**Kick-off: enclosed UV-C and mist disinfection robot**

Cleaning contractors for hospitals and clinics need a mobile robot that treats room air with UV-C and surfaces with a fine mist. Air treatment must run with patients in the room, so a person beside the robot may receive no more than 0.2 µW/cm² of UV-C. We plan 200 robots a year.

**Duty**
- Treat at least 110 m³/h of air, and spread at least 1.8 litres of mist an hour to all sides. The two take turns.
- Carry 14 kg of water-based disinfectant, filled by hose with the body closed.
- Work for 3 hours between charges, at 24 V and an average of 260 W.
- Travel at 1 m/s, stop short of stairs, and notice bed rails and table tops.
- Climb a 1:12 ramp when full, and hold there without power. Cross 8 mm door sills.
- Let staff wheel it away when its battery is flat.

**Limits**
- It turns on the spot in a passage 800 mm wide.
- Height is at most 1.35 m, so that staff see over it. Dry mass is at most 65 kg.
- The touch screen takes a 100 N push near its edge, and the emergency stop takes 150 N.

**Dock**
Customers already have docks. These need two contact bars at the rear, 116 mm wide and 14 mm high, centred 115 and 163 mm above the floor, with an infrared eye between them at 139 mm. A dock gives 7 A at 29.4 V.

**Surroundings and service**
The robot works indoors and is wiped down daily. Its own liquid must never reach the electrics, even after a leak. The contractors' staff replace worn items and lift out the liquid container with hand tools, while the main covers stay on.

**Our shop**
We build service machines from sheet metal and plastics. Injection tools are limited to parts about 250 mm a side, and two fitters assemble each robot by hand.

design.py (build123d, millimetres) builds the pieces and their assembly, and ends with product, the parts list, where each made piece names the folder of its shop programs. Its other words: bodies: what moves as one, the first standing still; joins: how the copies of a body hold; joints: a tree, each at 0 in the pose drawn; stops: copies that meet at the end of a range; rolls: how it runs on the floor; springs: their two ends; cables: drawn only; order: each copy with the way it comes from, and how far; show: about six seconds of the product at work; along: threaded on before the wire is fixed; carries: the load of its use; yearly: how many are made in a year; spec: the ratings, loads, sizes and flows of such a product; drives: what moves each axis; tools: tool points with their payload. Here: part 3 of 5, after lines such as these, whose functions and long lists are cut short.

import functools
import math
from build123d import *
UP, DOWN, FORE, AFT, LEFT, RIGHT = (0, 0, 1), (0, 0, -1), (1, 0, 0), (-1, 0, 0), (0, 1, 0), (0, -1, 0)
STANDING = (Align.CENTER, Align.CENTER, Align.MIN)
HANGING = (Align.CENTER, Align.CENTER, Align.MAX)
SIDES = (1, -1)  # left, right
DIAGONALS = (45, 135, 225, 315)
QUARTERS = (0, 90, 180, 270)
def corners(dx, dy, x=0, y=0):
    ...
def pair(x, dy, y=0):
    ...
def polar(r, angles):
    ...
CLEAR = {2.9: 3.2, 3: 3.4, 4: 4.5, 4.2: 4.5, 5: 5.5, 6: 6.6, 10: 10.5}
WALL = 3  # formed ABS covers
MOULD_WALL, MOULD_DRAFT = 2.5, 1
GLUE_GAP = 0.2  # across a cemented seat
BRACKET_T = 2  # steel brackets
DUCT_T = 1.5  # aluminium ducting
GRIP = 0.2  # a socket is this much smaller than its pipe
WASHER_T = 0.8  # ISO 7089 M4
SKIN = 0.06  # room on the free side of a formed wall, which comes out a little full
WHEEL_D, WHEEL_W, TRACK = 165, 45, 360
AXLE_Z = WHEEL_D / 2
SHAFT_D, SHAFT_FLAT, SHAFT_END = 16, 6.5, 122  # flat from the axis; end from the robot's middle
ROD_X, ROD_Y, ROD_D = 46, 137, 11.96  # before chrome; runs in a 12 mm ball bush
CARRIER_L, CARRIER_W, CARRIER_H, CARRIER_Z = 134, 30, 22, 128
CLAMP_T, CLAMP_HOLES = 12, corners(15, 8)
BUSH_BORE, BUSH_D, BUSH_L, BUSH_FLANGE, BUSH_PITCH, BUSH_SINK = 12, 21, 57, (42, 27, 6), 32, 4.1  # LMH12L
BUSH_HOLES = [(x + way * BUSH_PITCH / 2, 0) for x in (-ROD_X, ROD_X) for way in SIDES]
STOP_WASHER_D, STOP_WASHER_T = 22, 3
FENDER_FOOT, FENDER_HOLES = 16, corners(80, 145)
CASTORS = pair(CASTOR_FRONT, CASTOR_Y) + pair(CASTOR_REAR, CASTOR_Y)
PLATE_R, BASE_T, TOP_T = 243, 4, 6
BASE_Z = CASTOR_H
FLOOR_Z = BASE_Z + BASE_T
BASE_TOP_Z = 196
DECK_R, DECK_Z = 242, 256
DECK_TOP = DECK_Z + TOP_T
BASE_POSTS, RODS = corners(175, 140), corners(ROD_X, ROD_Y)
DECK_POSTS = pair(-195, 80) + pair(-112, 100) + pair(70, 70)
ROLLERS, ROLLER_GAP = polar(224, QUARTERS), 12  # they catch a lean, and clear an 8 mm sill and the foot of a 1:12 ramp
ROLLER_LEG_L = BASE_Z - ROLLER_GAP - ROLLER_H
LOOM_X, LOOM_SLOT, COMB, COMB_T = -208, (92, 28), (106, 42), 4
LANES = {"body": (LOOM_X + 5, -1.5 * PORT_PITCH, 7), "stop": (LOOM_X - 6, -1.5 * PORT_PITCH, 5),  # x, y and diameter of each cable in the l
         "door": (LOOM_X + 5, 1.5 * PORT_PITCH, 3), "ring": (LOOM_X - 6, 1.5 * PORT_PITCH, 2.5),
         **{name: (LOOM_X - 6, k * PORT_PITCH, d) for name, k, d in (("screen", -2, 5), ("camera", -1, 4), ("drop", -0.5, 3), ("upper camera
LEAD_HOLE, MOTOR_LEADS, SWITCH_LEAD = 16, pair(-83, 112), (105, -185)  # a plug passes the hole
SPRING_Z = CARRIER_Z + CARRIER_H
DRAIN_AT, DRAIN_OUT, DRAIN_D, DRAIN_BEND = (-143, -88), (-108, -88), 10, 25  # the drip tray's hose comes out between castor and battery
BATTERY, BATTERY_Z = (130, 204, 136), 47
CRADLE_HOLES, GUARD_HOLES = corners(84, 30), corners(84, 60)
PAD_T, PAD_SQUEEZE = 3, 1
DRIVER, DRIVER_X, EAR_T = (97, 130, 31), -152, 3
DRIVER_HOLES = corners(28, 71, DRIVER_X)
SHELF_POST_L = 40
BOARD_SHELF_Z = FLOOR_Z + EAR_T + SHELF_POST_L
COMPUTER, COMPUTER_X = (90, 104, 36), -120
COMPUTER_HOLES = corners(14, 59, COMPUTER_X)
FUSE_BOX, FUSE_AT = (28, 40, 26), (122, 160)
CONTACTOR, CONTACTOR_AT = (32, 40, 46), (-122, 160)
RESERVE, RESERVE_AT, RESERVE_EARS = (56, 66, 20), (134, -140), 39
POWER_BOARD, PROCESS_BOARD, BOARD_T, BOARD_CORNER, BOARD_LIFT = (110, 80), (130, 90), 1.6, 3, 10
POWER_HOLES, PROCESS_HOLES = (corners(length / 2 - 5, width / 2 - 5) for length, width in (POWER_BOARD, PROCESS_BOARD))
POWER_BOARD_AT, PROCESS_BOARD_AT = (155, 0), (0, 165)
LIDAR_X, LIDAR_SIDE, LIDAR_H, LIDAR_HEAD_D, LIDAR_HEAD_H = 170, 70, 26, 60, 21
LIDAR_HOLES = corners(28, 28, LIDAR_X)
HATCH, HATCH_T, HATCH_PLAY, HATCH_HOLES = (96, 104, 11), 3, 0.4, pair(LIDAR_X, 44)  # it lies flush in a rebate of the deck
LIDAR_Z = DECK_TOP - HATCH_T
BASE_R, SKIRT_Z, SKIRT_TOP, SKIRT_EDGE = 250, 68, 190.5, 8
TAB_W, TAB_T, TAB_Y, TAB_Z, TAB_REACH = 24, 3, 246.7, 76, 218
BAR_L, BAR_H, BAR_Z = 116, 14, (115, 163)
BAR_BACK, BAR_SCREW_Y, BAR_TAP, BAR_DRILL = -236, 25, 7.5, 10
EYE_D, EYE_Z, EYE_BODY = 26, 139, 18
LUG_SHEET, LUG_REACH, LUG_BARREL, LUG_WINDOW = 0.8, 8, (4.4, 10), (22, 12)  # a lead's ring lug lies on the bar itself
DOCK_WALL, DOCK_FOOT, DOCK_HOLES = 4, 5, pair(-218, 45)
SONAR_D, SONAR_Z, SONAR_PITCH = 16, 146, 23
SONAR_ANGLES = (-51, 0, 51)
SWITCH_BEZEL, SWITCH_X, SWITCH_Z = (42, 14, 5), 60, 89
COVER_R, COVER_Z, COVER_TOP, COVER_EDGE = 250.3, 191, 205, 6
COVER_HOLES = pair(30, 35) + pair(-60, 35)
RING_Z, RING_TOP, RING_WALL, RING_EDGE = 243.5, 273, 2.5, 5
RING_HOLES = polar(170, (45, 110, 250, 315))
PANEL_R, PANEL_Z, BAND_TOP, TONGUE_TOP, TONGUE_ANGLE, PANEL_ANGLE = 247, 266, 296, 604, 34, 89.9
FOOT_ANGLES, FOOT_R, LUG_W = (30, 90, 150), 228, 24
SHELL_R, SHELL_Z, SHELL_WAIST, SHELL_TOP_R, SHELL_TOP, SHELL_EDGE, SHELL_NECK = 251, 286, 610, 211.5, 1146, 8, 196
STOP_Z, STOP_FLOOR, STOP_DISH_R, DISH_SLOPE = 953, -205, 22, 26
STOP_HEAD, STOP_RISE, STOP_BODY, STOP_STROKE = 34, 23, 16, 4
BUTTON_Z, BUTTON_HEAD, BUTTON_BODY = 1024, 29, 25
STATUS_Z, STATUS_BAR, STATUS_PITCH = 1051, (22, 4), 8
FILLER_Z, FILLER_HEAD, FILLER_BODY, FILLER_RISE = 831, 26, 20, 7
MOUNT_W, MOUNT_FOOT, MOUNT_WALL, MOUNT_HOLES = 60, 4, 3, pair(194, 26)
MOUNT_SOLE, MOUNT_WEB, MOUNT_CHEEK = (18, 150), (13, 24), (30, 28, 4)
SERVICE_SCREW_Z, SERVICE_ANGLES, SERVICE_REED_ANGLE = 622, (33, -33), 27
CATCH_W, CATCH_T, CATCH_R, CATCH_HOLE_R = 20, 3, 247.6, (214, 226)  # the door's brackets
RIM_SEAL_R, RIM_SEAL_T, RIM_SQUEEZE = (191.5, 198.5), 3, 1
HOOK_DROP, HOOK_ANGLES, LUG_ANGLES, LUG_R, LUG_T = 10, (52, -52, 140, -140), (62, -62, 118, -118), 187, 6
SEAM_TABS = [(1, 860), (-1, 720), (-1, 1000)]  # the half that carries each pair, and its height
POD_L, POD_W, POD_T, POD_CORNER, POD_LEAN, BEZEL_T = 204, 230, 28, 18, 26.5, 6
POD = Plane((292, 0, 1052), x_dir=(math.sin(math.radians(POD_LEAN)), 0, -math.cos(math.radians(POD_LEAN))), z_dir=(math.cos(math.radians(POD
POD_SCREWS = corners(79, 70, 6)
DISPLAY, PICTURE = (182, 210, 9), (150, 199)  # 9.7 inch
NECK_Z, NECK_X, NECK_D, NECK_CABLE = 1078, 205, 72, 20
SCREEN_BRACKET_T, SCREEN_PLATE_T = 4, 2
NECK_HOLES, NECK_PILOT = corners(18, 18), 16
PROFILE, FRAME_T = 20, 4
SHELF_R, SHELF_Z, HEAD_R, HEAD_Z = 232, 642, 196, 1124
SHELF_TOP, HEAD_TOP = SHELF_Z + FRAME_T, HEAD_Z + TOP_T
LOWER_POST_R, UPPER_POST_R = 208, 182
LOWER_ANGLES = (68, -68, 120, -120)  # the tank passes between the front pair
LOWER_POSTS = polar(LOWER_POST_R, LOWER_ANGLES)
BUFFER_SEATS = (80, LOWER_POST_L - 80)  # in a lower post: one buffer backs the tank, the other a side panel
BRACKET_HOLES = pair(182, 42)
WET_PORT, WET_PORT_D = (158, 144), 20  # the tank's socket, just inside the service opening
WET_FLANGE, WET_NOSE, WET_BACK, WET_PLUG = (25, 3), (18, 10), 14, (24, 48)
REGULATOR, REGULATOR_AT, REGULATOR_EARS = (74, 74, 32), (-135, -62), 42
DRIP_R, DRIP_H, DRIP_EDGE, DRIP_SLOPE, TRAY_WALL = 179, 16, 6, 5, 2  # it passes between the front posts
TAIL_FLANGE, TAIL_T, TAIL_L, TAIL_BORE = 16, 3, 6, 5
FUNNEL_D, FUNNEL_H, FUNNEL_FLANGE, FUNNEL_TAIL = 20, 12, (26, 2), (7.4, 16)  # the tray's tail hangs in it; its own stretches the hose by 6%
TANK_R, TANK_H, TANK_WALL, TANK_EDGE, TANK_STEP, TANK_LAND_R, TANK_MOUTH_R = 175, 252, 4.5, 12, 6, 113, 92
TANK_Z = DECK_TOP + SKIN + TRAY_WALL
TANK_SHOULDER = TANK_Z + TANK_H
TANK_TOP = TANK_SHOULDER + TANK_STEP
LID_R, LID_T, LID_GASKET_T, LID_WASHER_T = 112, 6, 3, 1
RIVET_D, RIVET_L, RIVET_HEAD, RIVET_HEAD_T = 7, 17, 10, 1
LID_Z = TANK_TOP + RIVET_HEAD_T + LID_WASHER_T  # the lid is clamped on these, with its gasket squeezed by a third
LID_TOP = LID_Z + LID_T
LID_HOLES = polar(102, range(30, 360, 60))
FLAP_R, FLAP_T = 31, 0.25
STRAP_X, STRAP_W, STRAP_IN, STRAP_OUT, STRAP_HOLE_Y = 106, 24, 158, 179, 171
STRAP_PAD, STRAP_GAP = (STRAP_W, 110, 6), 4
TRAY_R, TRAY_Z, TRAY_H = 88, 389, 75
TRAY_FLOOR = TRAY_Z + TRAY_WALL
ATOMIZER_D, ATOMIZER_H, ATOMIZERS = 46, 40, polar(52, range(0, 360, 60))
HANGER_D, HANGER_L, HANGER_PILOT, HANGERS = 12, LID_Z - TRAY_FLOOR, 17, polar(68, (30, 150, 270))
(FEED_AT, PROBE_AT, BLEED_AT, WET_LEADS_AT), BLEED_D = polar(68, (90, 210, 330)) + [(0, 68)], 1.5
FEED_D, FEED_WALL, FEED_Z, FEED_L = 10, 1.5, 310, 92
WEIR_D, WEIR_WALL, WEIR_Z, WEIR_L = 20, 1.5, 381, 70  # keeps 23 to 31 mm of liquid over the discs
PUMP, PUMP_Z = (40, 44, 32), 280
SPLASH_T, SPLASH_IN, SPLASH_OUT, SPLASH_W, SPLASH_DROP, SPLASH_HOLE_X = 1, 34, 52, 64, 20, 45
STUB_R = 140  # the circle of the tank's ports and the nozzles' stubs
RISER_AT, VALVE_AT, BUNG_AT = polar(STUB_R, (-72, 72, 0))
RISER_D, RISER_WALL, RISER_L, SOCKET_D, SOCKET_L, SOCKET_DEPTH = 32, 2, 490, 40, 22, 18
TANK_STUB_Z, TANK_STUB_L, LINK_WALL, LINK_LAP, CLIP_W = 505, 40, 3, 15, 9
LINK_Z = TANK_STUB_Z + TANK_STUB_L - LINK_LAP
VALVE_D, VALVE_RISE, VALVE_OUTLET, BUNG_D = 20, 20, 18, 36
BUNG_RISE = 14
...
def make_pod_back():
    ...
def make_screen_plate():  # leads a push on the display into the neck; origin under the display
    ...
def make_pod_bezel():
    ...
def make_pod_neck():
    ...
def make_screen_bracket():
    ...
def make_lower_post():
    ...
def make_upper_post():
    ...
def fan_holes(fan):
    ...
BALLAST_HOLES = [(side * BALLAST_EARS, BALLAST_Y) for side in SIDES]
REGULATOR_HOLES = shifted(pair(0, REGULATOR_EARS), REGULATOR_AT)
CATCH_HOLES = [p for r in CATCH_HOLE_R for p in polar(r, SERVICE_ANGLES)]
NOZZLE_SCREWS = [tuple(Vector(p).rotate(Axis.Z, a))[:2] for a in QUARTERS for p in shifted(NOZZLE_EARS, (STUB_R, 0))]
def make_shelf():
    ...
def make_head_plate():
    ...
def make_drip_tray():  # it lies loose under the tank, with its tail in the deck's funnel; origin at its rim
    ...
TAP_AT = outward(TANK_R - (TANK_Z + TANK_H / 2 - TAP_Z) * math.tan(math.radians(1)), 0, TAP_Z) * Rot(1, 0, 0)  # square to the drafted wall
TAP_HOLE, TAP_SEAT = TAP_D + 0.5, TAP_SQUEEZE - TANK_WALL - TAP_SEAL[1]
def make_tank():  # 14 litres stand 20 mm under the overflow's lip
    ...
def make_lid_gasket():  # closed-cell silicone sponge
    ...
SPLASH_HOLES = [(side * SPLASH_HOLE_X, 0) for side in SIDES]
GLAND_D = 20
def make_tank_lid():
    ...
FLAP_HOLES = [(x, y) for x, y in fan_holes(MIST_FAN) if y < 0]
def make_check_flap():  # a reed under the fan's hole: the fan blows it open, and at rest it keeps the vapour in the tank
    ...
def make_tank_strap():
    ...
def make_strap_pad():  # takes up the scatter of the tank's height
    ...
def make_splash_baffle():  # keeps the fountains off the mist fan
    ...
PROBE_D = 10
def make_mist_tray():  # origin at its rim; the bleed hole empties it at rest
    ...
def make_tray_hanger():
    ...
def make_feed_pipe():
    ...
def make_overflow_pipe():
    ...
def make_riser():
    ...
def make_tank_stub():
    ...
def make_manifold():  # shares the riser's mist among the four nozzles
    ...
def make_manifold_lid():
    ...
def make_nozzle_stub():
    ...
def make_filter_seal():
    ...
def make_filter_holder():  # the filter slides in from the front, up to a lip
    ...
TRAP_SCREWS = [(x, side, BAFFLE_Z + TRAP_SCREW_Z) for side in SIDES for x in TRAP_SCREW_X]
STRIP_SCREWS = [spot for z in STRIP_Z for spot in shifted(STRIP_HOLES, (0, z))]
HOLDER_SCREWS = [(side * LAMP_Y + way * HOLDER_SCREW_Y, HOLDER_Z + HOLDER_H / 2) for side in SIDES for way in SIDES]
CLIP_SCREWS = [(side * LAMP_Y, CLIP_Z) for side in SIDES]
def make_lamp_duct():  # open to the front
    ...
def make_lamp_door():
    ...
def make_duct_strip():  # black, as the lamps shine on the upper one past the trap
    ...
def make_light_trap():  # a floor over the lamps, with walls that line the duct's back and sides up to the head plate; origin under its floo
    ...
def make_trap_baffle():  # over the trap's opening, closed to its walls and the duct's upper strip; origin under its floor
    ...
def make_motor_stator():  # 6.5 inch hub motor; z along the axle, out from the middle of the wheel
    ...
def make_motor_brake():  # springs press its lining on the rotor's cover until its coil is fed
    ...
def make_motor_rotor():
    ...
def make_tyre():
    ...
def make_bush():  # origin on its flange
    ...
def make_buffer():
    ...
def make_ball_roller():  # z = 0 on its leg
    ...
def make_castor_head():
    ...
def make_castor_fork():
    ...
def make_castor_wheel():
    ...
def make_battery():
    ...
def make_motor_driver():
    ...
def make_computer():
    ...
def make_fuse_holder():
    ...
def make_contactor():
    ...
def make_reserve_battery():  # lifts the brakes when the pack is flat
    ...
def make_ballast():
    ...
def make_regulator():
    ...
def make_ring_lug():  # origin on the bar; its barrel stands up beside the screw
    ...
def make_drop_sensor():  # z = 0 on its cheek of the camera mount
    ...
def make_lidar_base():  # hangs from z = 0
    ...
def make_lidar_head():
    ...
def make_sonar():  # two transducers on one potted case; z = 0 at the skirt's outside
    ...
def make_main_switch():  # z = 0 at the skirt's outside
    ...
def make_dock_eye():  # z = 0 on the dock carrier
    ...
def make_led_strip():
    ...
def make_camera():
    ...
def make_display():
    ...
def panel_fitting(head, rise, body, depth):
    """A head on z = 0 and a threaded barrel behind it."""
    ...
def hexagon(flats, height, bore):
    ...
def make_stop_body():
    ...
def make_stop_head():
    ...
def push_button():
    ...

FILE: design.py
def make_power_button():
    return push_button()


def make_release_button():  # while it is held, the robot can be wheeled
    return push_button()


def make_status_light():  # z = 0 at the shell's outside
    with BuildPart() as light:
        with BuildSketch():
            with Locations(*pair(0, STATUS_PITCH / 2)):
                SlotOverall(STATUS_BAR[0] - GLUE_GAP, STATUS_BAR[1] - GLUE_GAP)
        extrude(amount=-6)
        with Locations((0, 0, -WALL - 1.6)):
            Box(STATUS_BAR[0] + 4, STATUS_PITCH + STATUS_BAR[1] + 3, 8, align=HANGING)
    return light.part


FILLER_DEPTH, FILLER_GRIP = 32, 14


def make_filler():
    with BuildPart() as filler:
        add(panel_fitting(FILLER_HEAD, FILLER_RISE, FILLER_BODY, FILLER_DEPTH))
        Hole(4)
        drill([(0, 0, FILLER_RISE)], 13, 10)
        drill([at(0, 0, -FILLER_DEPTH, DOWN)], FILL_D - GRIP, FILLER_GRIP)
    return filler.part


def hose(d, wall, bend, *path):
    with BuildPart() as part:
        with BuildLine():
            FilletPolyline(*path, radius=bend)
        with BuildSketch(Plane(path[0], z_dir=Vector(path[1]) - Vector(path[0]))):
            Circle(d / 2)
            Circle(d / 2 - wall, mode=Mode.SUBTRACT)
        sweep()
    return part.part


def make_fill_hose():  # from the coupling, down the shelf's notch and under it, to the float valve
    start = on_shell(FILLER_Z) * Pos(0, 0, FILLER_GRIP - FILLER_DEPTH)
    way = -Plane(start).z_dir
    knee = start.position + way * (FILL_KNEE_X - start.position.X) / way.X
    return hose(FILL_D, 1.5, FILL_BEND, start.position, knee, (*FILL_AT, FILL_KNEE_Z), (*FILL_AT, FILL_Z), (*VALVE_AT, FILL_Z), (*VALVE_AT, TANK_SHOULDER + VALVE_RISE - FILLER_GRIP))


def make_drain_hose():  # takes a spill from the drip tray past the electrics to the floor
    return hose(DRAIN_D, 1.5, DRAIN_BEND, (*DRAIN_AT, DECK_TOP - FUNNEL_H - 2), (*DRAIN_AT, BASE_TOP_Z - 16), (*DRAIN_OUT, FLOOR_Z + 30), (*DRAIN_OUT, BASE_Z - 10))


def make_hose_tail():  # hangs from z = 0
    with BuildPart() as tail:
        Cylinder(TAIL_FLANGE / 2, TAIL_T, align=HANGING)
        Cylinder((DRAIN_D - 3 + GRIP) / 2, TAIL_T + TAIL_L, align=HANGING)
        chamfer(tail.edges().sort_by(Axis.Z)[0], 0.5)
        Hole(TAIL_BORE / 2)
    return tail.part


def make_drain_funnel():  # hangs from z = 0, flush with the deck
    with BuildPart() as funnel:
        Cylinder(FUNNEL_D / 2, FUNNEL_H, align=HANGING)
        with Locations((0, 0, -TOP_T)):
            Cylinder(FUNNEL_FLANGE[0] / 2, FUNNEL_FLANGE[1], align=HANGING)
        Cylinder(FUNNEL_TAIL[0] / 2, FUNNEL_H + FUNNEL_TAIL[1], align=HANGING)
        chamfer(funnel.edges().sort_by(Axis.Z)[0], 0.5)
        CounterSinkHole(TAIL_FLANGE / 2 + 0.5, TAIL_FLANGE / 2 + 1, FUNNEL_H - 1.5, 90)
        Hole(TAIL_BORE / 2)
    return funnel.part


def make_float_valve():  # shuts the fill hose at 14 litres; z = 0 on the tank's shoulder
    with BuildPart() as valve:
        Cylinder(VALVE_D / 2, VALVE_RISE, align=STANDING)
        Cylinder(VALVE_D / 2, TANK_WALL, align=HANGING)
        with Locations((0, 0, -TANK_WALL)):
            Cylinder(16, 25, align=HANGING)
            Cylinder(4, 50, align=HANGING)
        with Locations((0, 0, -54)):  # the float
            Cylinder(18, 44, align=HANGING)
        drill([(0, 0, VALVE_RISE)], FILL_D - GRIP, FILLER_GRIP)
        drill([(0, 0, VALVE_RISE)], 8, VALVE_RISE + VALVE_OUTLET + 5)
        drill([at(0, 0, -VALVE_OUTLET, FORE)], 7)
    return valve.part


def make_bung():  # closes the hole for pouring in, and keeps the end of the tap's hose; z = 0 on the tank's shoulder
    with BuildPart() as bung:
        Cylinder(BUNG_D / 2 + SEAL_SQUEEZE, 2 * TANK_WALL, align=HANGING)
        chamfer(bung.edges().sort_by(Axis.Z)[0], 1)
        Cylinder(BUNG_D / 2 + 1, 3, align=STANDING)
        Cylinder(FILL_D - 1, BUNG_RISE, align=STANDING)
        Hole((FILL_D - GRIP) / 2)
    return bung.part


def make_drain_bulkhead():  # goes in from inside; its pick-up turns down to the floor; z = 0 on the tank's wall
    drop = TAP_Z - TANK_Z - TANK_WALL - PICKUP_GAP
    with BuildPart() as bulkhead:
        with Locations((0, 0, TAP_SEAT)):
            Cylinder(TAP_SEAL[0] / 2 + 1, 3, align=HANGING)
            Cylinder(TAP_D / 2, TAP_D - TAP_SEAT, align=STANDING)
        chamfer(bulkhead.edges().sort_by(Axis.Z)[-1], 0.8)
        Hole(PICKUP_D / 2 - 2)
        add(hose(PICKUP_D, 2, 8, (0, 0, TAP_SEAT - 3), (0, 0, -PICKUP_REACH), (0, -drop, -PICKUP_REACH)))
    return bulkhead.part


TAP_MOUTH = at(TAP_OUTLET[1], 0, TAP_OUTLET[0], FORE)


def make_drain_tap():  # an angle valve, drawn shut and in one piece; z = 0 on the tank's wall
    start, (d, length) = TAP_NUT_H + 1, TAP_BODY
    with BuildPart() as tap:
        with Locations((0, 0, start)):
            Cylinder(d / 2, length, align=STANDING)
        with Locations(TAP_MOUTH):
            Cylinder(d / 2 - 1, TAP_OUTLET[1], align=HANGING)
        with Locations((0, 0, start + length)):  # the handle faces the service opening
            Cylinder(4, 3, align=STANDING)
            with Locations((0, 0, 3)):
                Box(d + 8, 7, 6, align=STANDING)
        drill([at(0, 0, start, DOWN)], TAP_D, TAP_D - start)
        drill([at(0, 0, start, DOWN)], PICKUP_D - 4, TAP_D - start + 4)
        drill([TAP_MOUTH], FILL_D - GRIP, FILLER_GRIP)
        drill([TAP_MOUTH], PICKUP_D - 4, TAP_OUTLET[1] - 6)
    return tap.part


def make_tap_hose():  # stowed in the bung; laid out through the band's notch to a pail or gully, it siphons the tank down to 0.2 litres
    x, y, z = (TAP_AT * TAP_MOUTH * Pos(0, 0, -FILLER_GRIP)).position
    top = TANK_SHOULDER + BUNG_RISE + FILL_BEND + 1
    return hose(FILL_D, 1.5, FILL_BEND, (x, y, z), (x, TAP_HOSE_Y, z), (x, TAP_HOSE_Y, top), (*BUNG_AT, top), (*BUNG_AT, TANK_SHOULDER - TANK_WALL))


def make_riser_socket():  # hangs from the manifold's floor, with its spigot in it
    with BuildPart() as socket:
        Cylinder(SOCKET_D / 2, SOCKET_L, align=HANGING)
        Cylinder(RISER_D / 2, TRAY_WALL, align=STANDING)
        Hole(RISER_D / 2 - RISER_WALL)
        with Locations(at(0, 0, -SOCKET_L, DOWN)):
            CounterSinkHole((RISER_D + GLUE_GAP) / 2, RISER_D / 2 + 1, SOCKET_DEPTH, 90)
    return socket.part


def make_link_hose():  # takes up the scatter between tank and riser, and comes off for the tank
    return tube(RISER_D - GRIP + 2 * LINK_WALL, LINK_WALL, RISER_Z + LINK_LAP - LINK_Z)


def make_hose_clip():
    r = RISER_D / 2 + LINK_WALL - 0.5
    with BuildPart() as clip:
        Cylinder(r + 0.7, CLIP_W)
        with Locations(at(0, -r - 4, 0, FORE)):  # the worm's housing
            Cylinder(4.5, 20)
        Hole(r)
    return clip.part


def grommet(bore, wall, squeeze=0):  # the wall lies under z = 0
    with BuildPart() as seal:
        Cylinder(bore / 2 + SEAL_WALL + squeeze, wall, align=HANGING)
        with Locations((0, 0, 1), (0, 0, -wall - 1)):
            Cylinder(bore / 2 + SEAL_WALL + 0.8, 2)
        Hole(bore / 2 - squeeze)
    return seal.part


def make_atomizer():
    with BuildPart() as head:
        Cylinder(ATOMIZER_D / 2, ATOMIZER_H, align=STANDING)
        fillet(head.edges().sort_by(Axis.Z)[-1], 3)
        drill([(0, 0, ATOMIZER_H)], 20, 3)  # the ceramic disc
        drill([at(0, 0, 0, DOWN)], 4, 10)
    return head.part


def make_pump():  # origin under its outlet
    with BuildPart() as pump:
        with Locations((0, -10, 0)):
            Box(*PUMP, align=STANDING)
        fillet(pump.edges().filter_by(Axis.Z), 8)
        Cylinder(FEED_D / 2 + 3, FEED_Z + 12 - PUMP_Z, align=STANDING)
        drill([(0, 0, FEED_Z + 12 - PUMP_Z)], FEED_D - GRIP, 12)
        Hole(FEED_D / 2 - FEED_WALL)
    return pump.part


PROBE_L = 107


def make_level_probe():  # hangs from the mist tray's floor
    with BuildPart() as probe:
        Cylinder(8, 4, align=HANGING)
        Cylinder(4, PROBE_L, align=HANGING)
        Cylinder(PROBE_D / 2, 10, align=STANDING)
        with Locations((0, 0, 6 - PROBE_L)):  # the float, which reports an empty tank
            Cylinder(12, 22, align=STANDING)
    return probe.part


GLAND_H = 16


def make_lead_gland():  # a potted splitter under the lid
    with BuildPart() as gland:
        Cylinder(18, GLAND_H, align=HANGING)
        Cylinder(GLAND_D / 2, LID_T + 8, align=STANDING)
    return gland.part


def make_tank_socket():  # z = 0 under the shelf
    with BuildPart() as socket:
        add(panel_fitting(*WET_FLANGE, WET_PORT_D, WET_BACK))
        Cylinder(WET_NOSE[0] / 2, WET_FLANGE[1] + WET_NOSE[1], align=STANDING)
        chamfer(socket.edges().sort_by(Axis.Z)[-1], 0.5)
    return socket.part


def make_tank_plug():  # all the tank's leads end in it
    with BuildPart() as plug:
        Cylinder(WET_PLUG[0] / 2, WET_PLUG[1] / 3, align=STANDING)  # coupling ring
        Cylinder(WET_PLUG[0] / 2 - 2, WET_PLUG[1], align=STANDING)
        chamfer(plug.edges().sort_by(Axis.Z)[-1], 2)
        drill([at(0, 0, 0, DOWN)], WET_NOSE[0], WET_NOSE[1] + 2)
    return plug.part


def fan_frame(side, deep, pitch, bore, hub, flange, blades):  # outlet on z = 0
    with BuildPart() as frame:
        with BuildSketch(Plane.XY, Plane.XY.offset(deep - flange)):
            RectangleRounded(side, side, (side - pitch) * 0.4)
        extrude(amount=flange)
        Cylinder(side / 2 - 0.2, deep, align=STANDING)
        Hole(bore / 2)
        Cylinder(hub / 2, flange - 1, align=STANDING)
        with PolarLocations(side / 4, 4):
            Box(side / 2 - 1, 4, flange - 1, align=STANDING)
        Cylinder(2, deep - 8, align=STANDING)  # the rotor's axle
        with Locations((0, 0, deep - 8)):
            Cylinder(3.5, 2, align=STANDING)
        drill(corners(pitch / 2, pitch / 2), 4.3)
    return frame.part


def fan_rotor(side, deep, pitch, bore, hub, flange, blades):
    low, high = flange - 0.8, deep - 0.5
    with BuildPart() as rotor:
        for k in range(blades):
            with Locations(Rot(0, 0, 360 / blades * k) * Pos(bore / 4 + 3, 0, (low + high) / 2) * Rot(45, 0, 0)):
                Box(bore / 2, (high - low) * 1.1, 1.2)
        with Locations((0, 0, low)):
            Cylinder(bore / 2 - 1.5, high - low, align=STANDING, mode=Mode.INTERSECT)
            Cylinder(hub / 2, high - low, align=STANDING)
        Cylinder(2.03, deep - 8, align=STANDING, mode=Mode.SUBTRACT)
        with Locations((0, 0, deep - 8.2)):
            Cylinder(3.7, 2.4, align=STANDING, mode=Mode.SUBTRACT)
    return rotor.part

def blower_frame(side, deep, pitch, bore, wheel, motor, flange, blades):  # inlet on z = 0; the motor hangs from a steel cover
    struts = polar(wheel / 2 + 4, range(30, 360, 90))
    with BuildPart() as frame:
        with BuildSketch():
            RectangleRounded(side, side, 8)
        extrude(amount=flange)
        Cylinder(bore / 2 + 1, 8, align=STANDING)
        Hole(bore / 2)
        drill(corners(pitch / 2, pitch / 2), 4.3)
        with Locations(*struts):
            Cylinder(2.5, deep, align=STANDING)
        with BuildSketch(Plane.XY.offset(deep)):
            Circle(wheel / 2)
            for end in struts[:2]:
                SlotCenterPoint((0, 0), end, 8)
        extrude(amount=-flange)
        with Locations((0, 0, deep)):
            Cylinder(motor / 2, 22, align=HANGING)
            Cylinder(3, 30, align=HANGING)  # the rotor's axle
        with Locations((0, 0, deep - 30)):
            Cylinder(5, 2, align=HANGING)
    return frame.part


def blower_wheel(side, deep, pitch, bore, wheel, motor, flange, blades):
    low, high = flange + 3, deep - flange - 2
    with BuildPart() as rotor:
        with BuildSketch(Plane.XY.offset(low)):
            with PolarLocations(bore / 2 + 1, blades):  # they lean backward
                Rectangle(wheel / 3, 1.5, rotation=-55)
            Circle(wheel / 2, mode=Mode.INTERSECT)
        extrude(amount=high - low)
        with Locations((0, 0, low)):
            Cylinder(wheel / 2, 2, align=STANDING)
            Cylinder(bore / 2 + 2, 5, align=STANDING, mode=Mode.SUBTRACT)
        with Locations((0, 0, high)):
            Cylinder(wheel / 2, 2, align=HANGING)
            Cylinder(motor / 2 + 5, 32, align=HANGING)
        drill([(0, 0, deep)], motor + 1, 22.2)
        drill([(0, 0, deep)], 6.06, 30)
        with Locations((0, 0, deep - 31)):
            Cylinder(5.2, 2.4, mode=Mode.SUBTRACT)
    return rotor.part


def make_filter():
    clear, pleats = FILTER_SIDE - 2 * FILTER_RIM, 45
    with BuildPart() as part:
        Box(FILTER_SIDE, FILTER_SIDE, FILTER_H, align=STANDING)
        Box(clear, clear, 4 * FILTER_H, mode=Mode.SUBTRACT)
        folds = [(clear * (k / pleats / 2 - 0.5), 1 if k % 2 else FILTER_H - 13) for k in range(2 * pleats + 1)]
        with BuildSketch(Plane.XZ):
            Polygon(*folds, *[(x, z + 6) for x, z in folds[::-1]], align=None)
        extrude(amount=clear / 2, both=True)
    return part.part


LAMP_PINS = [(0, y) for y in (-16.5, -5.5, 5.5, 16.5)]  # 2G11


def make_lamp():
    with BuildPart() as lamp:
        with BuildSketch():
            SlotOverall(44, 23.5, rotation=90)
        extrude(amount=24)
        with Locations(*pair(0, 10.5)):
            Cylinder(LAMP_TUBE / 2, LAMP_L, align=STANDING)
        fillet(lamp.edges().group_by(Axis.Z)[-1], 6)
        with Locations(at(0, 0, LAMP_L - 16, LEFT)):
            Cylinder(4, 12)
        with Locations(*LAMP_PINS):
            Cylinder(1.2, 6.5, align=HANGING)
    return lamp.part


def make_lamp_holder():  # origin under the lamp
    with BuildPart() as holder:
        with Locations((-LAMP_OFF, 0, 0)):
            Box(LAMP_OFF + 13, 44, HOLDER_H, align=(Align.MIN, Align.CENTER, Align.MIN))
            Box(2, 2 * HOLDER_SCREW_Y + 8, HOLDER_H, align=(Align.MIN, Align.CENTER, Align.MIN))
        drill(on(HOLDER_H, LAMP_PINS), 2.4, 8)
        drill([at(0, side * HOLDER_SCREW_Y, HOLDER_H / 2, FORE) for side in SIDES], CLEAR[2.9])
    return holder.part


def make_lamp_clip():
    grip = 10.5 + LAMP_TUBE / 2  # each leg is sprung 0.3 against the glass
    with BuildPart() as clip:
        extrude(bent_section([(8, grip), (0.3 - LAMP_OFF, grip), (0.3 - LAMP_OFF, -grip), (8, -grip)], 0.6, Plane.XY), 5, both=True)
        drill([at(0, 0, 0, FORE)], CLEAR[2.9])
    return clip.part


def make_door_switch():
    with BuildPart() as switch:
        Box(*REED)
        fillet(switch.edges().filter_by(Axis.Y), 2)
    return switch.part


COUPLER, COUPLER_Z = (14, 8, 30), 960  # on a post, where a hand reaches it by the service door


def make_screen_coupler():
    with BuildPart() as coupler:
        Box(*COUPLER)
        with BuildSketch(Plane.XY.offset(COUPLER[2] / 2), Plane.XY.offset(1 - COUPLER[2] / 2)):
            SlotOverall(9, 5.2)
        extrude(amount=-1, mode=Mode.SUBTRACT)
    return coupler.part


# ---------------------------------------------------------------- standard parts

def screw(kind, d, length):
    """The face that bears on the work, or the top of a flush head, lies on z = 0 and the shank points down."""
    head, high = {"button": (1.9 * d if d < 6 else 10.5, 0.55 * d), "cap": (1.5 * d + 1, d), "flush": (2.24 * d, 0), "tapping": (1.9 * d, 0.83 * d)}[kind]
    with BuildPart() as part:
        Cylinder(d / 2, length, align=HANGING)
        tip = part.edges().sort_by(Axis.Z)[0]
        chamfer(tip, 0.38 * d if kind == "tapping" else 0.1 * d)
        if kind == "flush":
            Cone(d / 2, head / 2, (head - d) / 2, align=HANGING)
        else:
            Cylinder(head / 2, high, align=STANDING)
            fillet(part.edges().sort_by(Axis.Z)[-1], 0.1 * d if kind == "cap" else 0.75 * min(high, 0.55 * d))
        with BuildSketch(Plane.XY.offset(high)):
            if kind == "tapping":
                Rectangle(0.9 * d, 0.2 * d)
                Rectangle(0.2 * d, 0.9 * d)
            else:
                RegularPolygon((0.42 if kind == "cap" else 0.33) * d, 6, major_radius=False)
        extrude(amount=-0.4 * d, mode=Mode.SUBTRACT)
    return part.part


def nylon_nut(d, flats, steel, height):  # ISO 10511
    with BuildPart() as part:
        add(hexagon(flats, steel, d))
        with Locations((0, 0, steel)):
            Cylinder(0.47 * flats, height - steel, align=STANDING)
        fillet(part.edges().sort_by(Axis.Z)[-1], 0.11 * d)
        Hole(d / 2)
    return part.part


def make_castor_nut():
    return nylon_nut(10, 16, 8.4, 11.4)


def make_lock_nut():
    return nylon_nut(4, 7, 3.2, 5)


def make_rivet_nut():  # M5, closed end; setting folds its neck to a collar behind the wall, which is drawn straight
    with BuildPart() as part:
        Cylinder(RIVET_HEAD / 2, RIVET_HEAD_T, align=STANDING)
        Cylinder(RIVET_D / 2, RIVET_L, align=HANGING)
        chamfer(part.edges().sort_by(Axis.Z)[0], 0.4)
        drill([(0, 0, RIVET_HEAD_T)], 5, RIVET_L - 1)
    return part.part


def standoff(d, flats, length, stud):
    with BuildPart() as part:
        with BuildSketch():
            RegularPolygon(flats / 2, 6, major_radius=False)
        extrude(amount=length)
        Cylinder(d / 2, stud, align=HANGING)
        drill([(0, 0, length)], d, 8)
    return part.part


def magnet(d, height):
    with BuildPart() as disc:
        Cylinder(d / 2, height, align=STANDING)
    return disc.part


# ---------------------------------------------------------------- screws and where they go

def down_at(z, points):
    return [at(x, y, z) for x, y in points]


def up_at(z, points):
    return [at(x, y, z, DOWN) for x, y in points]


DUCT_AT = Pos(0, 0, SHELF_TOP)
TAB_PLACES = [Rot(0, 0, 90 - 90 * side) for side in SIDES]
BOARD_PLACES = [Pos(*POWER_BOARD_AT, FLOOR_Z + BOARD_LIFT), Pos(*PROCESS_BOARD_AT, SHELF_TOP + BOARD_LIFT)]
CLAMP_Z = AXLE_Z - SHAFT_FLAT - CLAMP_T
BACK_X = DUCT_T - DUCT / 2
NOZZLE_WASHERS = down_at(NOZZLE_SEAT + MOULD_WALL, NOZZLE_SCREWS)
LUG_PLACES = [Location(Plane((BAR_BACK, 0, z), x_dir=DOWN, z_dir=FORE)) for z in BAR_Z]
LUG_WASHERS = [place * Pos(0, 0, LUG_SHEET) for place in LUG_PLACES]
LOCK_NUTS = up_at(BOARD_SHELF_Z, COMPUTER_HOLES) + down_at(LID_TOP + MIST_FAN["flange"], fan_holes(MIST_FAN)) + down_at(LID_TOP, SPLASH_HOLES)
# Machine screws that have no lock nut are set with medium threadlocker, except where they touch ABS or PC or carry current.
SCREWS = {  # name: standard, shape, size, length, and its places by what it holds
    "Frame screw": ("ISO7380 M6x16", "button", 6, 16, {
        "base posts": up_at(BASE_Z, BASE_POSTS + RODS),
        "rollers": down_at(FLOOR_Z, ROLLERS),
        "deck": up_at(DECK_Z, LOWER_POSTS),
        "shelf": down_at(SHELF_TOP, LOWER_POSTS),
        "upper posts": up_at(SHELF_Z, polar(UPPER_POST_R, DIAGONALS)),
        "head plate": down_at(HEAD_TOP, polar(UPPER_POST_R, DIAGONALS))}),
    "Flush screw": ("ISO10642 M6x16", "flush", 6, 16, {
        "base top": down_at(BASE_TOP_Z + TOP_T, BASE_POSTS + RODS),
        "deck posts": up_at(BASE_TOP_Z, DECK_POSTS),
        "deck": down_at(DECK_TOP, DECK_POSTS)}),
    "Clamp screw": ("ISO4762 M6x25", "cap", 6, 25, {
        "left clamp": up_at(CLAMP_Z, shifted(CLAMP_HOLES, (0, ROD_Y))),
        "right clamp": up_at(CLAMP_Z, shifted(CLAMP_HOLES, (0, -ROD_Y)))}),
    "Bush screw": ("ISO4762 M4x10", "cap", 4, 10, {
        "left bushes": up_at(CARRIER_Z - BUSH_FLANGE[2] + BUSH_SINK, shifted(BUSH_HOLES, (0, ROD_Y))),
        "right bushes": up_at(CARRIER_Z - BUSH_FLANGE[2] + BUSH_SINK, shifted(BUSH_HOLES, (0, -ROD_Y)))}),
    "Strap screw": ("ISO7380 M5x8", "button", 5, 8, {"tank": down_at(DECK_TOP + BRACKET_T, DECK_TAPS[5])}),
    "Door screw": ("ISO7380 M5x10", "button", 5, 10, {"service door": SERVICE_SCREWS}),
    "Bracket screw": ("ISO7380 M4x8", "button", 4, 8, {
        "cradle": up_at(BASE_Z - BRACKET_T, CRADLE_HOLES),
        "guard": down_at(FLOOR_Z + BRACKET_T, GUARD_HOLES),
        "wheel guards": down_at(FLOOR_Z + DUCT_T, FENDER_HOLES),
        "lugs": [place * Pos(0, 0, WASHER_T) for place in LUG_WASHERS],
        "base units": down_at(FLOOR_Z + EAR_T, UNIT_HOLES),
        "computer shelf": down_at(BOARD_SHELF_Z + BRACKET_T, DRIVER_HOLES),
        "filter": up_at(SHELF_Z - DUCT_T, FILTER_HOLES),
        "duct foot": down_at(SHELF_TOP + DUCT_T, DUCT_HOLES),
        "duct head": up_at(HEAD_Z - DUCT_T, DUCT_HOLES),
        "shelf units": down_at(SHELF_TOP + 2, BALLAST_HOLES + REGULATOR_HOLES),
        "air fan": down_at(SHELF_TOP + AIR_FAN["flange"], fan_holes(AIR_FAN)),
        "door brackets": up_at(SHELF_Z - CATCH_T, CATCH_HOLES),
        "tabs": up_at(BASE_TOP_Z - TAB_T, BASE_TOP_TAPS[4][-4:])}),
    "Cover screw": ("ISO7380 M4x10", "button", 4, 10, {
        "bars": [at(BAR_BACK + DOCK_WALL, side * BAR_SCREW_Y, z, FORE) for side in SIDES for z in BAR_Z],
        "dock": down_at(FLOOR_Z + DOCK_FOOT, DOCK_HOLES),
        "computer": down_at(BOARD_SHELF_Z + 2 * BRACKET_T, COMPUTER_HOLES),
        "nozzles": [place * Pos(0, 0, WASHER_T) for place in NOZZLE_WASHERS],
        "manifold": up_at(MANIFOLD_Z, MANIFOLD_EARS),
        "camera mount": down_at(SHELF_TOP + MOUNT_FOOT, MOUNT_HOLES),
        "screen": down_at(HEAD_TOP + SCREEN_BRACKET_T, BRACKET_HOLES),
        "base cover": down_at(COVER_TOP, COVER_HOLES),
        "panels": down_at(DECK_TOP + 4, PANEL_FEET),
        "shell": down_at(HEAD_TOP + LUG_T, polar(LUG_R, LUG_ANGLES))}),
    "Ring screw": ("ISO7380 M4x18", "button", 4, 18, {"light ring": up_at(RING_Z - SKIN, RING_HOLES)}),
    "Cowl screw": ("ISO4762 M4x60", "cap", 4, 60, {"cowl": down_at(COWL_Z + MOULD_WALL, OUTLET_SCREWS)}),
    "Crown screw": ("ISO10642 M4x50", "flush", 4, 50, {"crown": down_at(CROWN_TOP, CROWN_SCREWS)}),
    "Small screw": ("ISO7380 M3x8", "button", 3, 8, {
        "power board": [BOARD_PLACES[0] * place for place in down_at(BOARD_T, POWER_HOLES)],
        "process board": [BOARD_PLACES[1] * place for place in down_at(BOARD_T, PROCESS_HOLES)],
        "camera": CAMERA_SCREWS,
        "pod": [POD.location * place for place in up_at(POD_SEAT - POD_T, POD_SCREWS)],
        "skirt": [place * Pos(0, 0, -0.03) for way in SIDES for place in skirt_screws(way)]}),
    "Lidar screw": ("ISO10642 M3x8", "flush", 3, 8, {"lidar": down_at(DECK_TOP, LIDAR_HOLES), "hatch": down_at(DECK_TOP, HATCH_HOLES)}),
    "Wet screw": ("ISO7380 M4x10", "button", 4, 10, {"atomizers": up_at(TRAY_Z, ATOMIZERS)}),
    "Fan screw": ("ISO7380 M4x16", "button", 4, 16, {
        "filter stop": down_at(SHELF_TOP, [FILTER_STOP]),
        "mist fan": up_at(LID_Z - FLAP_T, FLAP_HOLES) + up_at(LID_Z, [(x, -y) for x, y in FLAP_HOLES]),
        "baffle": up_at(LID_Z - SPLASH_T, SPLASH_HOLES)}),
    "Hanger screw": ("TAPPING 4.2x16", "tapping", 4.2, 16, {
        "tray": up_at(TRAY_Z, HANGERS),
        "hangers": down_at(LID_TOP, HANGERS)}),
    "Lid screw": ("ISO7380 M5x20", "button", 5, 20, {"lid": down_at(LID_TOP, LID_HOLES)}),
    "Neck screw": ("TAPPING 4.2x16", "tapping", 4.2, 16, {
        "pod": [NECK_AT * NECK_END * place for place in down_at(MOULD_WALL + SCREEN_PLATE_T, NECK_END_HOLES)],
        "bracket": [NECK_AT * place for place in up_at(-SKIN - WALL - SCREEN_BRACKET_T, NECK_HOLES)]}),
    "Sheet screw": ("TAPPING 2.9x9.5", "tapping", 2.9, 9.5, {
        "holders": [DUCT_AT * at(BACK_X + 2, y, z, FORE) for y, z in HOLDER_SCREWS] + [DUCT_AT * at(BACK_X + 0.6, y, z, FORE) for y, z in CLIP_SCREWS],
        "traps": [DUCT_AT * at(x, side * DUCT / 2, z, (0, side, 0)) for x, side, z in TRAP_SCREWS],
        "door": [DUCT_AT * at(DUCT / 2 + DUCT_T, y, z, FORE) for y, z in DOOR_HOLES],
        "strip": [DUCT_AT * at(DUCT / 2 + DUCT_T, y, z, FORE) for y, z in STRIP_SCREWS],
        "disc": down_at(DISC_SEAT + MOULD_WALL, DISC_SCREWS)}),
}


def screws(name):
    shape = screw(*SCREWS[name][1:4])
    return [place * shape for places in SCREWS[name][4].values() for place in places]


def copies(shape, places):
    return [place * shape for place in places]


def spots(z, points):
    return [Pos(x, y, z) for x, y in points]


def around(r, angles, z):
    return [Rot(0, 0, a) * Pos(r, 0, z) for a in angles]


WHEEL_PLACES = [Rot(0, 0, 90 - 90 * side) * Pos(0, TRACK / 2, AXLE_Z) * Location(Plane((0, 0, 0), x_dir=AFT, z_dir=LEFT)) for side in SIDES]
CASTOR_PLACES = [Pos(x, y, BASE_Z) * Rot(0, 0, 0 if x > 0 else 180) for x, y in CASTORS]
MIST_FAN_AT = Pos(0, 0, LID_TOP)
STOP_AT = at(STOP_FLOOR - SKIN, 0, STOP_Z, AFT)
LAMP_SPOTS = pair(BACK_X + LAMP_OFF, LAMP_Y)
FAN_PORT = DUCT_AT * at(-DUCT / 2, 0, FAN_PORT_Z, AFT)
BATTERY_AT, DRIVER_AT, COMPUTER_AT = Pos(0, 0, BATTERY_Z), Pos(DRIVER_X, 0, FLOOR_Z), Pos(COMPUTER_X, 0, BOARD_SHELF_Z + BRACKET_T)
FUSE_PLACE, CONTACTOR_PLACE, RESERVE_PLACE = spots(FLOOR_Z, (FUSE_AT, CONTACTOR_AT, RESERVE_AT))
SOCKET_AT, PLUG_AT = (at(*WET_PORT, SHELF_Z - drop, DOWN) for drop in (0, WET_FLANGE[1]))
BALLAST_PLACE, REGULATOR_PLACE = Pos(0, BALLAST_Y, SHELF_TOP), Pos(*REGULATOR_AT, SHELF_TOP)
COUPLER_AT = Rot(0, 0, DIAGONALS[-1]) * Pos(UPPER_POST_R, (PROFILE + COUPLER[1]) / 2, COUPLER_Z)
SONAR_PLACES, SWITCH_PLACE = [outward(BASE_R, a, SONAR_Z) for a in SONAR_ANGLES], outward(BASE_R, SWITCH_ANGLE, SWITCH_Z)
EYE_AT, STATUS_AT = at(BAR_BACK, 0, EYE_Z, AFT), outward(-on_shell(STATUS_Z).position.X, 180, STATUS_Z)
SEAM_TAB_PLACES = [on_shell(z, 90 * side) * Pos(0, 0, -WALL - GLUE_GAP / 2) * Rot(90, 0, 0) * Rot(0, 90 + 90 * side * way, 0) for way, z in SEAM_TABS for side in SIDES]
POST_BUFFERS = ([outward(LOWER_POST_R - PROFILE / 2, a, DECK_TOP + BUFFER_SEATS[0]) * Rot(0, 180, 0) for a in LOWER_ANGLES[2:]]
                + [outward(LOWER_POST_R + PROFILE / 2, a, DECK_TOP + BUFFER_SEATS[1]) for a in LOWER_ANGLES])
REED_AT = (DUCT / 2 - DUCT_T - REED[0] / 2, DUCT / 2 + 9, SHELF_TOP + REED_Z)
SERVICE_REED = Rot(0, 0, SERVICE_REED_ANGLE) * Pos(SHELF_R - 3, 0, SHELF_TOP + REED[1] / 2) * Rot(90, 0, 0)
DOOR_MAGNETS = [at(DUCT / 2 + DUCT_T, REED_AT[1], REED_AT[2] + REED_OFFSET, FORE),
                on_shell(SHELF_TOP + REED[1] / 2, SERVICE_REED_ANGLE - math.degrees(REED_OFFSET / SHELL_R)) * at(0, 0, -WALL - GLUE_GAP / 2, DOWN)]

if __name__ == "__main__":
    assembly = Compound(children=[
        Pos(0, 0, BASE_Z) * make_base_plate(),  # Base plate-1
        *copies(grommet(LEAD_HOLE - 2 * SEAL_WALL, BASE_T), spots(FLOOR_Z, [*MOTOR_LEADS, SWITCH_LEAD]) + [at(NECK_X - WALL, 0, NECK_Z, FORE)]),  # Lead grommet
        *copies(make_castor_head(), CASTOR_PLACES),  # Castor head
        *copies(make_castor_fork(), CASTOR_PLACES),  # Castor fork
        *copies(make_castor_wheel(), CASTOR_PLACES),  # Castor wheel
        *copies(tube(20, 4.75, 2), spots(FLOOR_Z, CASTORS)),  # Castor washer
        *copies(make_castor_nut(), spots(FLOOR_Z + 2, CASTORS)),  # Castor nut
        *copies(make_base_post(), spots(FLOOR_Z, BASE_POSTS)),  # Base post
        *copies(make_roller_leg(), spots(BASE_Z - ROLLER_LEG_L, ROLLERS)),  # Roller leg
        *copies(make_ball_roller(), up_at(BASE_Z - ROLLER_LEG_L, ROLLERS)),  # Ball roller
        *copies(make_guide_rod(), spots(FLOOR_Z, RODS)),  # Guide rod
        *copies(make_stop_washer(), spots(FLOOR_Z, RODS) + spots(BASE_TOP_Z - STOP_WASHER_T, RODS)),  # Stop washer
        *copies(make_wheel_carrier(), spots(AXLE_Z, pair(0, ROD_Y))),  # Wheel carrier
        *copies(make_bush(), spots(CARRIER_Z, RODS)),  # Guide bush
        *copies(make_buffer(), POST_BUFFERS),  # Buffer
        *copies(make_shaft_clamp(), spots(CLAMP_Z, pair(0, ROD_Y))),  # Shaft clamp
        *copies(make_motor_stator(), WHEEL_PLACES),  # Motor stator
        *copies(make_motor_brake(), WHEEL_PLACES),  # Motor brake
        *copies(make_motor_rotor(), WHEEL_PLACES),  # Motor rotor
        *copies(make_tyre(), WHEEL_PLACES),  # Tyre
        *copies(make_wheel_spring(), spots(SPRING_Z, RODS)),  # Wheel spring
        *copies(make_wheel_guard(), TAB_PLACES),  # Wheel guard
        *copies(make_drop_sensor(), DROP_PLACES),  # Drop sensor
        Pos(0, 0, BASE_Z - BRACKET_T) * make_battery_cradle(),  # Battery cradle-1
        BATTERY_AT * make_battery(),  # Battery-1
        Pos(0, 0, BATTERY_Z + BATTERY[2] - PAD_SQUEEZE) * make_battery_pad(),  # Battery pad-1
        Pos(0, 0, FLOOR_Z) * make_battery_guard(),  # Battery guard-1
        FUSE_PLACE * make_fuse_holder(),  # Main fuse-1
        CONTACTOR_PLACE * make_contactor(),  # Contactor-1
        RESERVE_PLACE * make_reserve_battery(),  # Reserve battery-1
        DRIVER_AT * make_motor_driver(),  # Motor driver-1
        *copies(standoff(4, 7, SHELF_POST_L, 8), spots(FLOOR_Z + EAR_T, DRIVER_HOLES)),  # Shelf standoff
        Pos(COMPUTER_X, 0, BOARD_SHELF_Z) * make_computer_shelf(),  # Computer shelf-1
        COMPUTER_AT * make_computer(),  # Computer-1
        *copies(standoff(3, 5.5, BOARD_LIFT, 6), [place * spot for place, holes in zip(BOARD_PLACES, (POWER_HOLES, PROCESS_HOLES)) for spot in spots(-BOARD_LIFT, holes)]),  # Board standoff
        BOARD_PLACES[0] * make_power_board(),  # Power board-1
        Pos(BAR_BACK, 0, FLOOR_Z) * make_dock_carrier(),  # Dock carrier-1
        *copies(make_charging_bar(), [Pos(BAR_BACK, 0, z) for z in BAR_Z]),  # Charging bar
        *copies(make_ring_lug(), LUG_PLACES),  # Ring lug
        EYE_AT * make_dock_eye(),  # Dock eye-1
        *copies(hexagon(22, 4, EYE_BODY), [EYE_AT * Pos(0, 0, -DOCK_WALL - 4), *[place * Pos(0, 0, -MOUNT_CHEEK[2] - 4) for place in DROP_PLACES]]),  # Eye nut
        Pos(0, 0, BASE_TOP_Z) * make_base_top(),  # Base top-1
        *copies(make_skirt_tab(), TAB_PLACES),  # Skirt tab
        *copies(make_deck_post(), spots(BASE_TOP_Z + TOP_T, DECK_POSTS)),  # Deck post
        Pos(0, 0, COVER_Z) * make_base_cover(),  # Base cover-1
        Pos(0, 0, COVER_TOP + GLUE_GAP / 2) * make_pedestal(),  # Pedestal-1
        Pos() * make_front_skirt(),  # Front skirt-1
        Pos() * make_rear_skirt(),  # Rear skirt-1
        *copies(make_sonar(), SONAR_PLACES),  # Sonar
        SWITCH_PLACE * make_main_switch(),  # Main switch-1
        Pos(0, 0, DECK_Z) * make_deck(),  # Deck-1
        *copies(make_loom_comb(), [Pos(LOOM_X, 0, z) for z in (DECK_TOP, SHELF_TOP)]),  # Loom comb
        Pos(0, 0, DECK_Z + TOP_T / 2) * make_led_strip(),  # LED strip-1
        Pos(0, 0, RING_TOP) * make_light_ring(),  # Light ring-1
        *copies(tube(8, 1.85, DECK_Z - RING_Z - RING_WALL), spots(RING_Z + RING_WALL, RING_HOLES)),  # Ring spacer
        *copies(make_loom_collar(), [Pos(LOOM_X, 0, z + GLUE_GAP / 2) for z in (COVER_TOP, RING_Z + RING_WALL)]),  # Loom collar
        Pos(0, 0, RING_TOP) * make_drip_lip(),  # Drip lip-1
        Pos(LIDAR_X, 0, LIDAR_Z) * make_lidar_hatch(),  # Lidar hatch-1
        Pos(LIDAR_X, 0, LIDAR_Z) * make_lidar_base(),  # Lidar base-1
        Pos(LIDAR_X, 0, LIDAR_Z) * make_lidar_head(),  # Lidar head-1
        *copies(make_lower_post(), around(LOWER_POST_R, LOWER_ANGLES, DECK_TOP)),  # Lower post
        Pos(0, 0, DECK_TOP + SKIN + DRIP_H) * make_drip_tray(),  # Drip tray-1
        Pos(*DRAIN_AT, DECK_TOP) * make_hose_tail(),  # Hose tail-1
        Pos(*DRAIN_AT, DECK_TOP) * make_drain_funnel(),  # Drain funnel-1
        Pos() * make_drain_hose(),  # Drain hose-1
        Pos(0, 0, TANK_Z) * make_tank(),  # Tank-1
        Pos(*RISER_AT, TANK_SHOULDER) * grommet(RISER_D, TANK_WALL, SEAL_SQUEEZE),  # Riser seal-1
        Pos(*RISER_AT, TANK_STUB_Z) * make_tank_stub(),  # Tank stub-1
        Pos(*RISER_AT, LINK_Z) * make_link_hose(),  # Link hose-1
        *copies(make_hose_clip(), [Pos(*RISER_AT, z) for z in CLIP_HEIGHTS]),  # Hose clip
        Pos(*VALVE_AT, TANK_SHOULDER) * make_float_valve(),  # Float valve-1
        Pos(*BUNG_AT, TANK_SHOULDER) * make_bung(),  # Bung-1
        TAP_AT * make_drain_tap(),  # Drain tap-1
        TAP_AT * make_drain_bulkhead(),  # Drain bulkhead-1
        TAP_AT * Pos(0, 0, TAP_SEAT) * tube(TAP_SEAL[0], (TAP_SEAL[0] - TAP_D) / 2, TAP_SEAL[1]),  # Bulkhead seal-1
        TAP_AT * hexagon(22, TAP_NUT_H, TAP_D),  # Bulkhead nut-1
        Pos() * make_tap_hose(),  # Tap hose-1
        *copies(make_rivet_nut(), spots(TANK_TOP, LID_HOLES)),  # Rivet nut
        *copies(tube(10, 2.35, LID_WASHER_T), spots(TANK_TOP + RIVET_HEAD_T, LID_HOLES)),  # Lid washer
        Pos(0, 0, TANK_TOP) * make_lid_gasket(),  # Lid gasket-1
        Pos(0, 0, LID_Z) * make_tank_lid(),  # Tank lid-1

        Pos(STRAP_X, 0, DECK_TOP) * make_tank_strap(),  # Tank strap-1
        Pos(STRAP_X, 0, LID_TOP + STRAP_GAP - STRAP_PAD[2]) * make_strap_pad(),  # Strap pad-1
        MIST_FAN_AT * fan_frame(**MIST_FAN),  # Mist fan frame-1
        MIST_FAN_AT * fan_rotor(**MIST_FAN),  # Mist fan rotor-1
        Pos(0, 0, LID_Z - FLAP_T) * make_check_flap(),  # Check flap-1
        Pos(0, 0, LID_Z - SPLASH_T) * make_splash_baffle(),  # Splash baffle-1
        Pos(*WET_LEADS_AT, LID_Z) * make_lead_gland(),  # Lead gland-1
        *copies(hexagon(24, 5, GLAND_D), [Pos(*WET_LEADS_AT, LID_TOP), Pos(*VALVE_AT, TANK_SHOULDER), Pos(*WET_PORT, SHELF_TOP)]),  # Gland nut
        *copies(make_tray_hanger(), spots(TRAY_FLOOR, HANGERS)),  # Tray hanger
        Pos(0, 0, TRAY_Z + TRAY_H) * make_mist_tray(),  # Mist tray-1
        *copies(make_atomizer(), spots(TRAY_FLOOR, ATOMIZERS)),  # Atomizer
        Pos(0, 0, WEIR_Z) * make_overflow_pipe(),  # Overflow pipe-1
        Pos(*FEED_AT, FEED_Z) * make_feed_pipe(),  # Feed pipe-1
        Pos(*FEED_AT, PUMP_Z) * make_pump(),  # Pump-1
        Pos(*PROBE_AT, TRAY_Z) * make_level_probe(),  # Level probe-1
        Pos(*PROBE_AT, TRAY_FLOOR) * hexagon(14, 4, PROBE_D),  # Probe nut-1
        Pos(0, 0, SHELF_Z) * make_shelf(),  # Shelf-1
        SOCKET_AT * make_tank_socket(),  # Tank socket-1
        PLUG_AT * make_tank_plug(),  # Tank plug-1
        *copies(make_upper_post(), around(UPPER_POST_R, DIAGONALS, SHELF_TOP)),  # Upper post
        DUCT_AT * blower_frame(**AIR_FAN),  # Air fan frame-1
        DUCT_AT * blower_wheel(**AIR_FAN),  # Air fan rotor-1
        Pos(0, 0, SHELF_Z - FILTER_SEAL_T) * make_filter_seal(),  # Filter seal-1
        Pos(0, 0, SHELF_Z - FILTER_DROP) * make_filter(),  # Filter-1
        Pos(0, 0, SHELF_Z - DUCT_T) * make_filter_holder(),  # Filter holder-1
        DUCT_AT * make_lamp_duct(),  # Lamp duct-1
        FAN_PORT * grommet(DUCT_PORT_D - 2 * SEAL_WALL, DUCT_T),  # Duct grommet-1
        DUCT_AT * Pos(0, 0, TRAP_Z) * make_light_trap(),  # Light trap-1
        DUCT_AT * Pos(0, 0, BAFFLE_Z) * make_trap_baffle(),  # Trap baffle-1
        *copies(make_lamp_holder(), spots(SHELF_TOP + HOLDER_Z, LAMP_SPOTS)),  # Lamp holder
        *copies(make_lamp_clip(), spots(SHELF_TOP + CLIP_Z, LAMP_SPOTS)),  # Lamp clip
        *copies(make_lamp(), spots(SHELF_TOP + HOLDER_Z + HOLDER_H, LAMP_SPOTS)),  # UV lamp
        DUCT_AT * outward(DUCT / 2, 0, 0) * make_lamp_door(),  # Lamp door-1
        *copies(make_duct_strip(), [DUCT_AT * outward(DUCT / 2, 0, z) for z in STRIP_Z]),  # Duct strip
        *copies(make_door_switch(), [Pos(*REED_AT), SERVICE_REED]),  # Door switch
        *copies(magnet(10, 3), DOOR_MAGNETS),  # Door magnet
        BALLAST_PLACE * make_ballast(),  # Ballast-1
        REGULATOR_PLACE * make_regulator(),  # Regulator-1
        COUPLER_AT * make_screen_coupler(),  # Screen coupler-1
        BOARD_PLACES[1] * make_process_board(),  # Process board-1
        Pos() * make_camera_mount(),  # Camera mount-1
        *copies(make_camera(), [CAMERA_AT, UPPER_CAMERA_AT]),  # Depth camera
        *copies(make_door_bracket(), around(0, SERVICE_ANGLES, 0)),  # Door bracket
        Pos(*RISER_AT, RISER_Z) * make_riser(),  # Riser-1
        Pos(*RISER_AT, SOCKET_Z) * make_riser_socket(),  # Riser socket-1
        Pos(0, 0, HEAD_Z) * make_head_plate(),  # Head plate-1
        Pos(0, 0, MANIFOLD_Z - GLUE_GAP / 2) * make_manifold(),  # Manifold-1
        Pos(0, 0, MANIFOLD_Z) * make_manifold_lid(),  # Manifold lid-1
        *copies(make_nozzle_stub(), around(STUB_R, QUARTERS, MANIFOLD_Z)),  # Nozzle stub
        *copies(make_nozzle_gasket(), around(STUB_R, QUARTERS, HEAD_TOP)),  # Nozzle gasket
        *copies(make_nozzle(), around(STUB_R, QUARTERS, NOZZLE_SEAT)),  # Nozzle
        *copies(make_side_panel(), around(0, (90, -90), PANEL_Z)),  # Side panel
        *copies(make_panel_foot(), around(FOOT_R, [side * a for side in SIDES for a in FOOT_ANGLES], DECK_TOP)),  # Panel foot
        Pos() * make_front_shell(),  # Front shell-1
        Pos() * make_rear_shell(),  # Rear shell-1
        Pos() * make_service_door(),  # Service door-1
        *copies(make_rim_seal(), around(0, (0, 180), CROWN_Z + RIM_SQUEEZE - RIM_SEAL_T)),  # Rim seal
        *copies(make_shell_hook(), around(0, HOOK_ANGLES, BAND_TOP)),  # Shell hook
        *copies(make_shell_lug(), around(LUG_R, LUG_ANGLES, HEAD_TOP)),  # Shell lug
        *copies(make_seam_tab(), SEAM_TAB_PLACES),  # Seam tab
        *copies(make_camera_pane(), PANE_PLACES),  # Camera pane
        STOP_AT * make_stop_body(),  # Stop button-1
        STOP_AT * make_stop_head(),  # Stop head-1
        STOP_AT * Pos(0, 0, -SKIN - WALL - 4) * hexagon(19, 4, STOP_BODY),  # Stop nut-1
        BUTTON_PLACES[0] * make_power_button(),  # Power button-1
        BUTTON_PLACES[1] * make_release_button(),  # Release button-1
        *copies(hexagon(29, 4, BUTTON_BODY - 0.2), [place * Pos(0, 0, -WALL - 4.6) for place in BUTTON_PLACES]),  # Button nut
        STATUS_AT * make_status_light(),  # Status light-1
        on_shell(FILLER_Z) * make_filler(),  # Filler-1
        on_shell(FILLER_Z) * Pos(0, 0, -WALL - 5.4) * hexagon(24, 5, FILLER_BODY),  # Filler nut-1
        Pos() * make_fill_hose(),  # Fill hose-1
        Pos() * make_screen_bracket(),  # Screen bracket-1
        NECK_AT * make_pod_neck(),  # Pod neck-1
        POD.location * make_pod_back(),  # Pod back-1
        POD.location * Pos(0, 0, -MOULD_WALL - DISPLAY[2] - SCREEN_PLATE_T) * make_screen_plate(),  # Screen plate-1
        POD.location * make_pod_bezel(),  # Pod bezel-1
        POD.location * Pos(0, 0, -MOULD_WALL) * make_display(),  # Display-1
        Pos(0, 0, HEAD_TOP) * make_outlet_sleeve(),  # Outlet sleeve-1
        *copies(make_crown_spacer(), spots(HEAD_TOP, OUTLET_SCREWS + CROWN_SCREWS)),  # Crown spacer
        Pos(0, 0, CROWN_Z) * make_crown(),  # Crown-1
        Pos(0, 0, DISC_Z) * make_cowl(),  # Cowl-1
        Pos(0, 0, DISC_Z) * make_disc(),  # Disc-1
        Pos(0, 0, DISC_TOP - CAP_T - 3) * magnet(10, 3),  # Cap magnet-1
        Pos(0, 0, DISC_TOP - CAP_T) * make_disc_cap(),  # Disc cap-1
        *copies(tube(9, 2.35, WASHER_T), NOZZLE_WASHERS + LUG_WASHERS),  # Washer
        *copies(make_lock_nut(), LOCK_NUTS),  # Lock nut
        *screws("Frame screw"),  # Frame screw
        *screws("Flush screw"),  # Flush screw
        *screws("Clamp screw"),  # Clamp screw
        *screws("Bush screw"),  # Bush screw
        *screws("Strap screw"),  # Strap screw
        *screws("Door screw"),  # Door screw
        *screws("Bracket screw"),  # Bracket screw
        *screws("Cover screw"),  # Cover screw
        *screws("Ring screw"),  # Ring screw
        *screws("Cowl screw"),  # Cowl screw
        *screws("Crown screw"),  # Crown screw
        *screws("Small screw"),  # Small screw
        *screws("Lidar screw"),  # Lidar screw
        *screws("Wet screw"),  # Wet screw
        *screws("Fan screw"),  # Fan screw
        *screws("Hanger screw"),  # Hanger screw
        *screws("Lid screw"),  # Lid screw
        *screws("Neck screw"),  # Neck screw
        *screws("Sheet screw"),  # Sheet screw
    ])


# ---------------------------------------------------------------- cables

BEND = 3.2  # diameters
SIDE_WAY, OUTER_WAY = 112, 118  # lanes between the battery and the wheel carriers
DUCT_WAY = 106  # lane past the duct's sides
LIDAR_WAY = DECK_Z - 2.5  # over the loom's collar
BODY_LANE, STOP_LANE, DOOR_LANE, RING_LANE = (LANES[name][:2] for name in ("body", "stop", "door", "ring"))
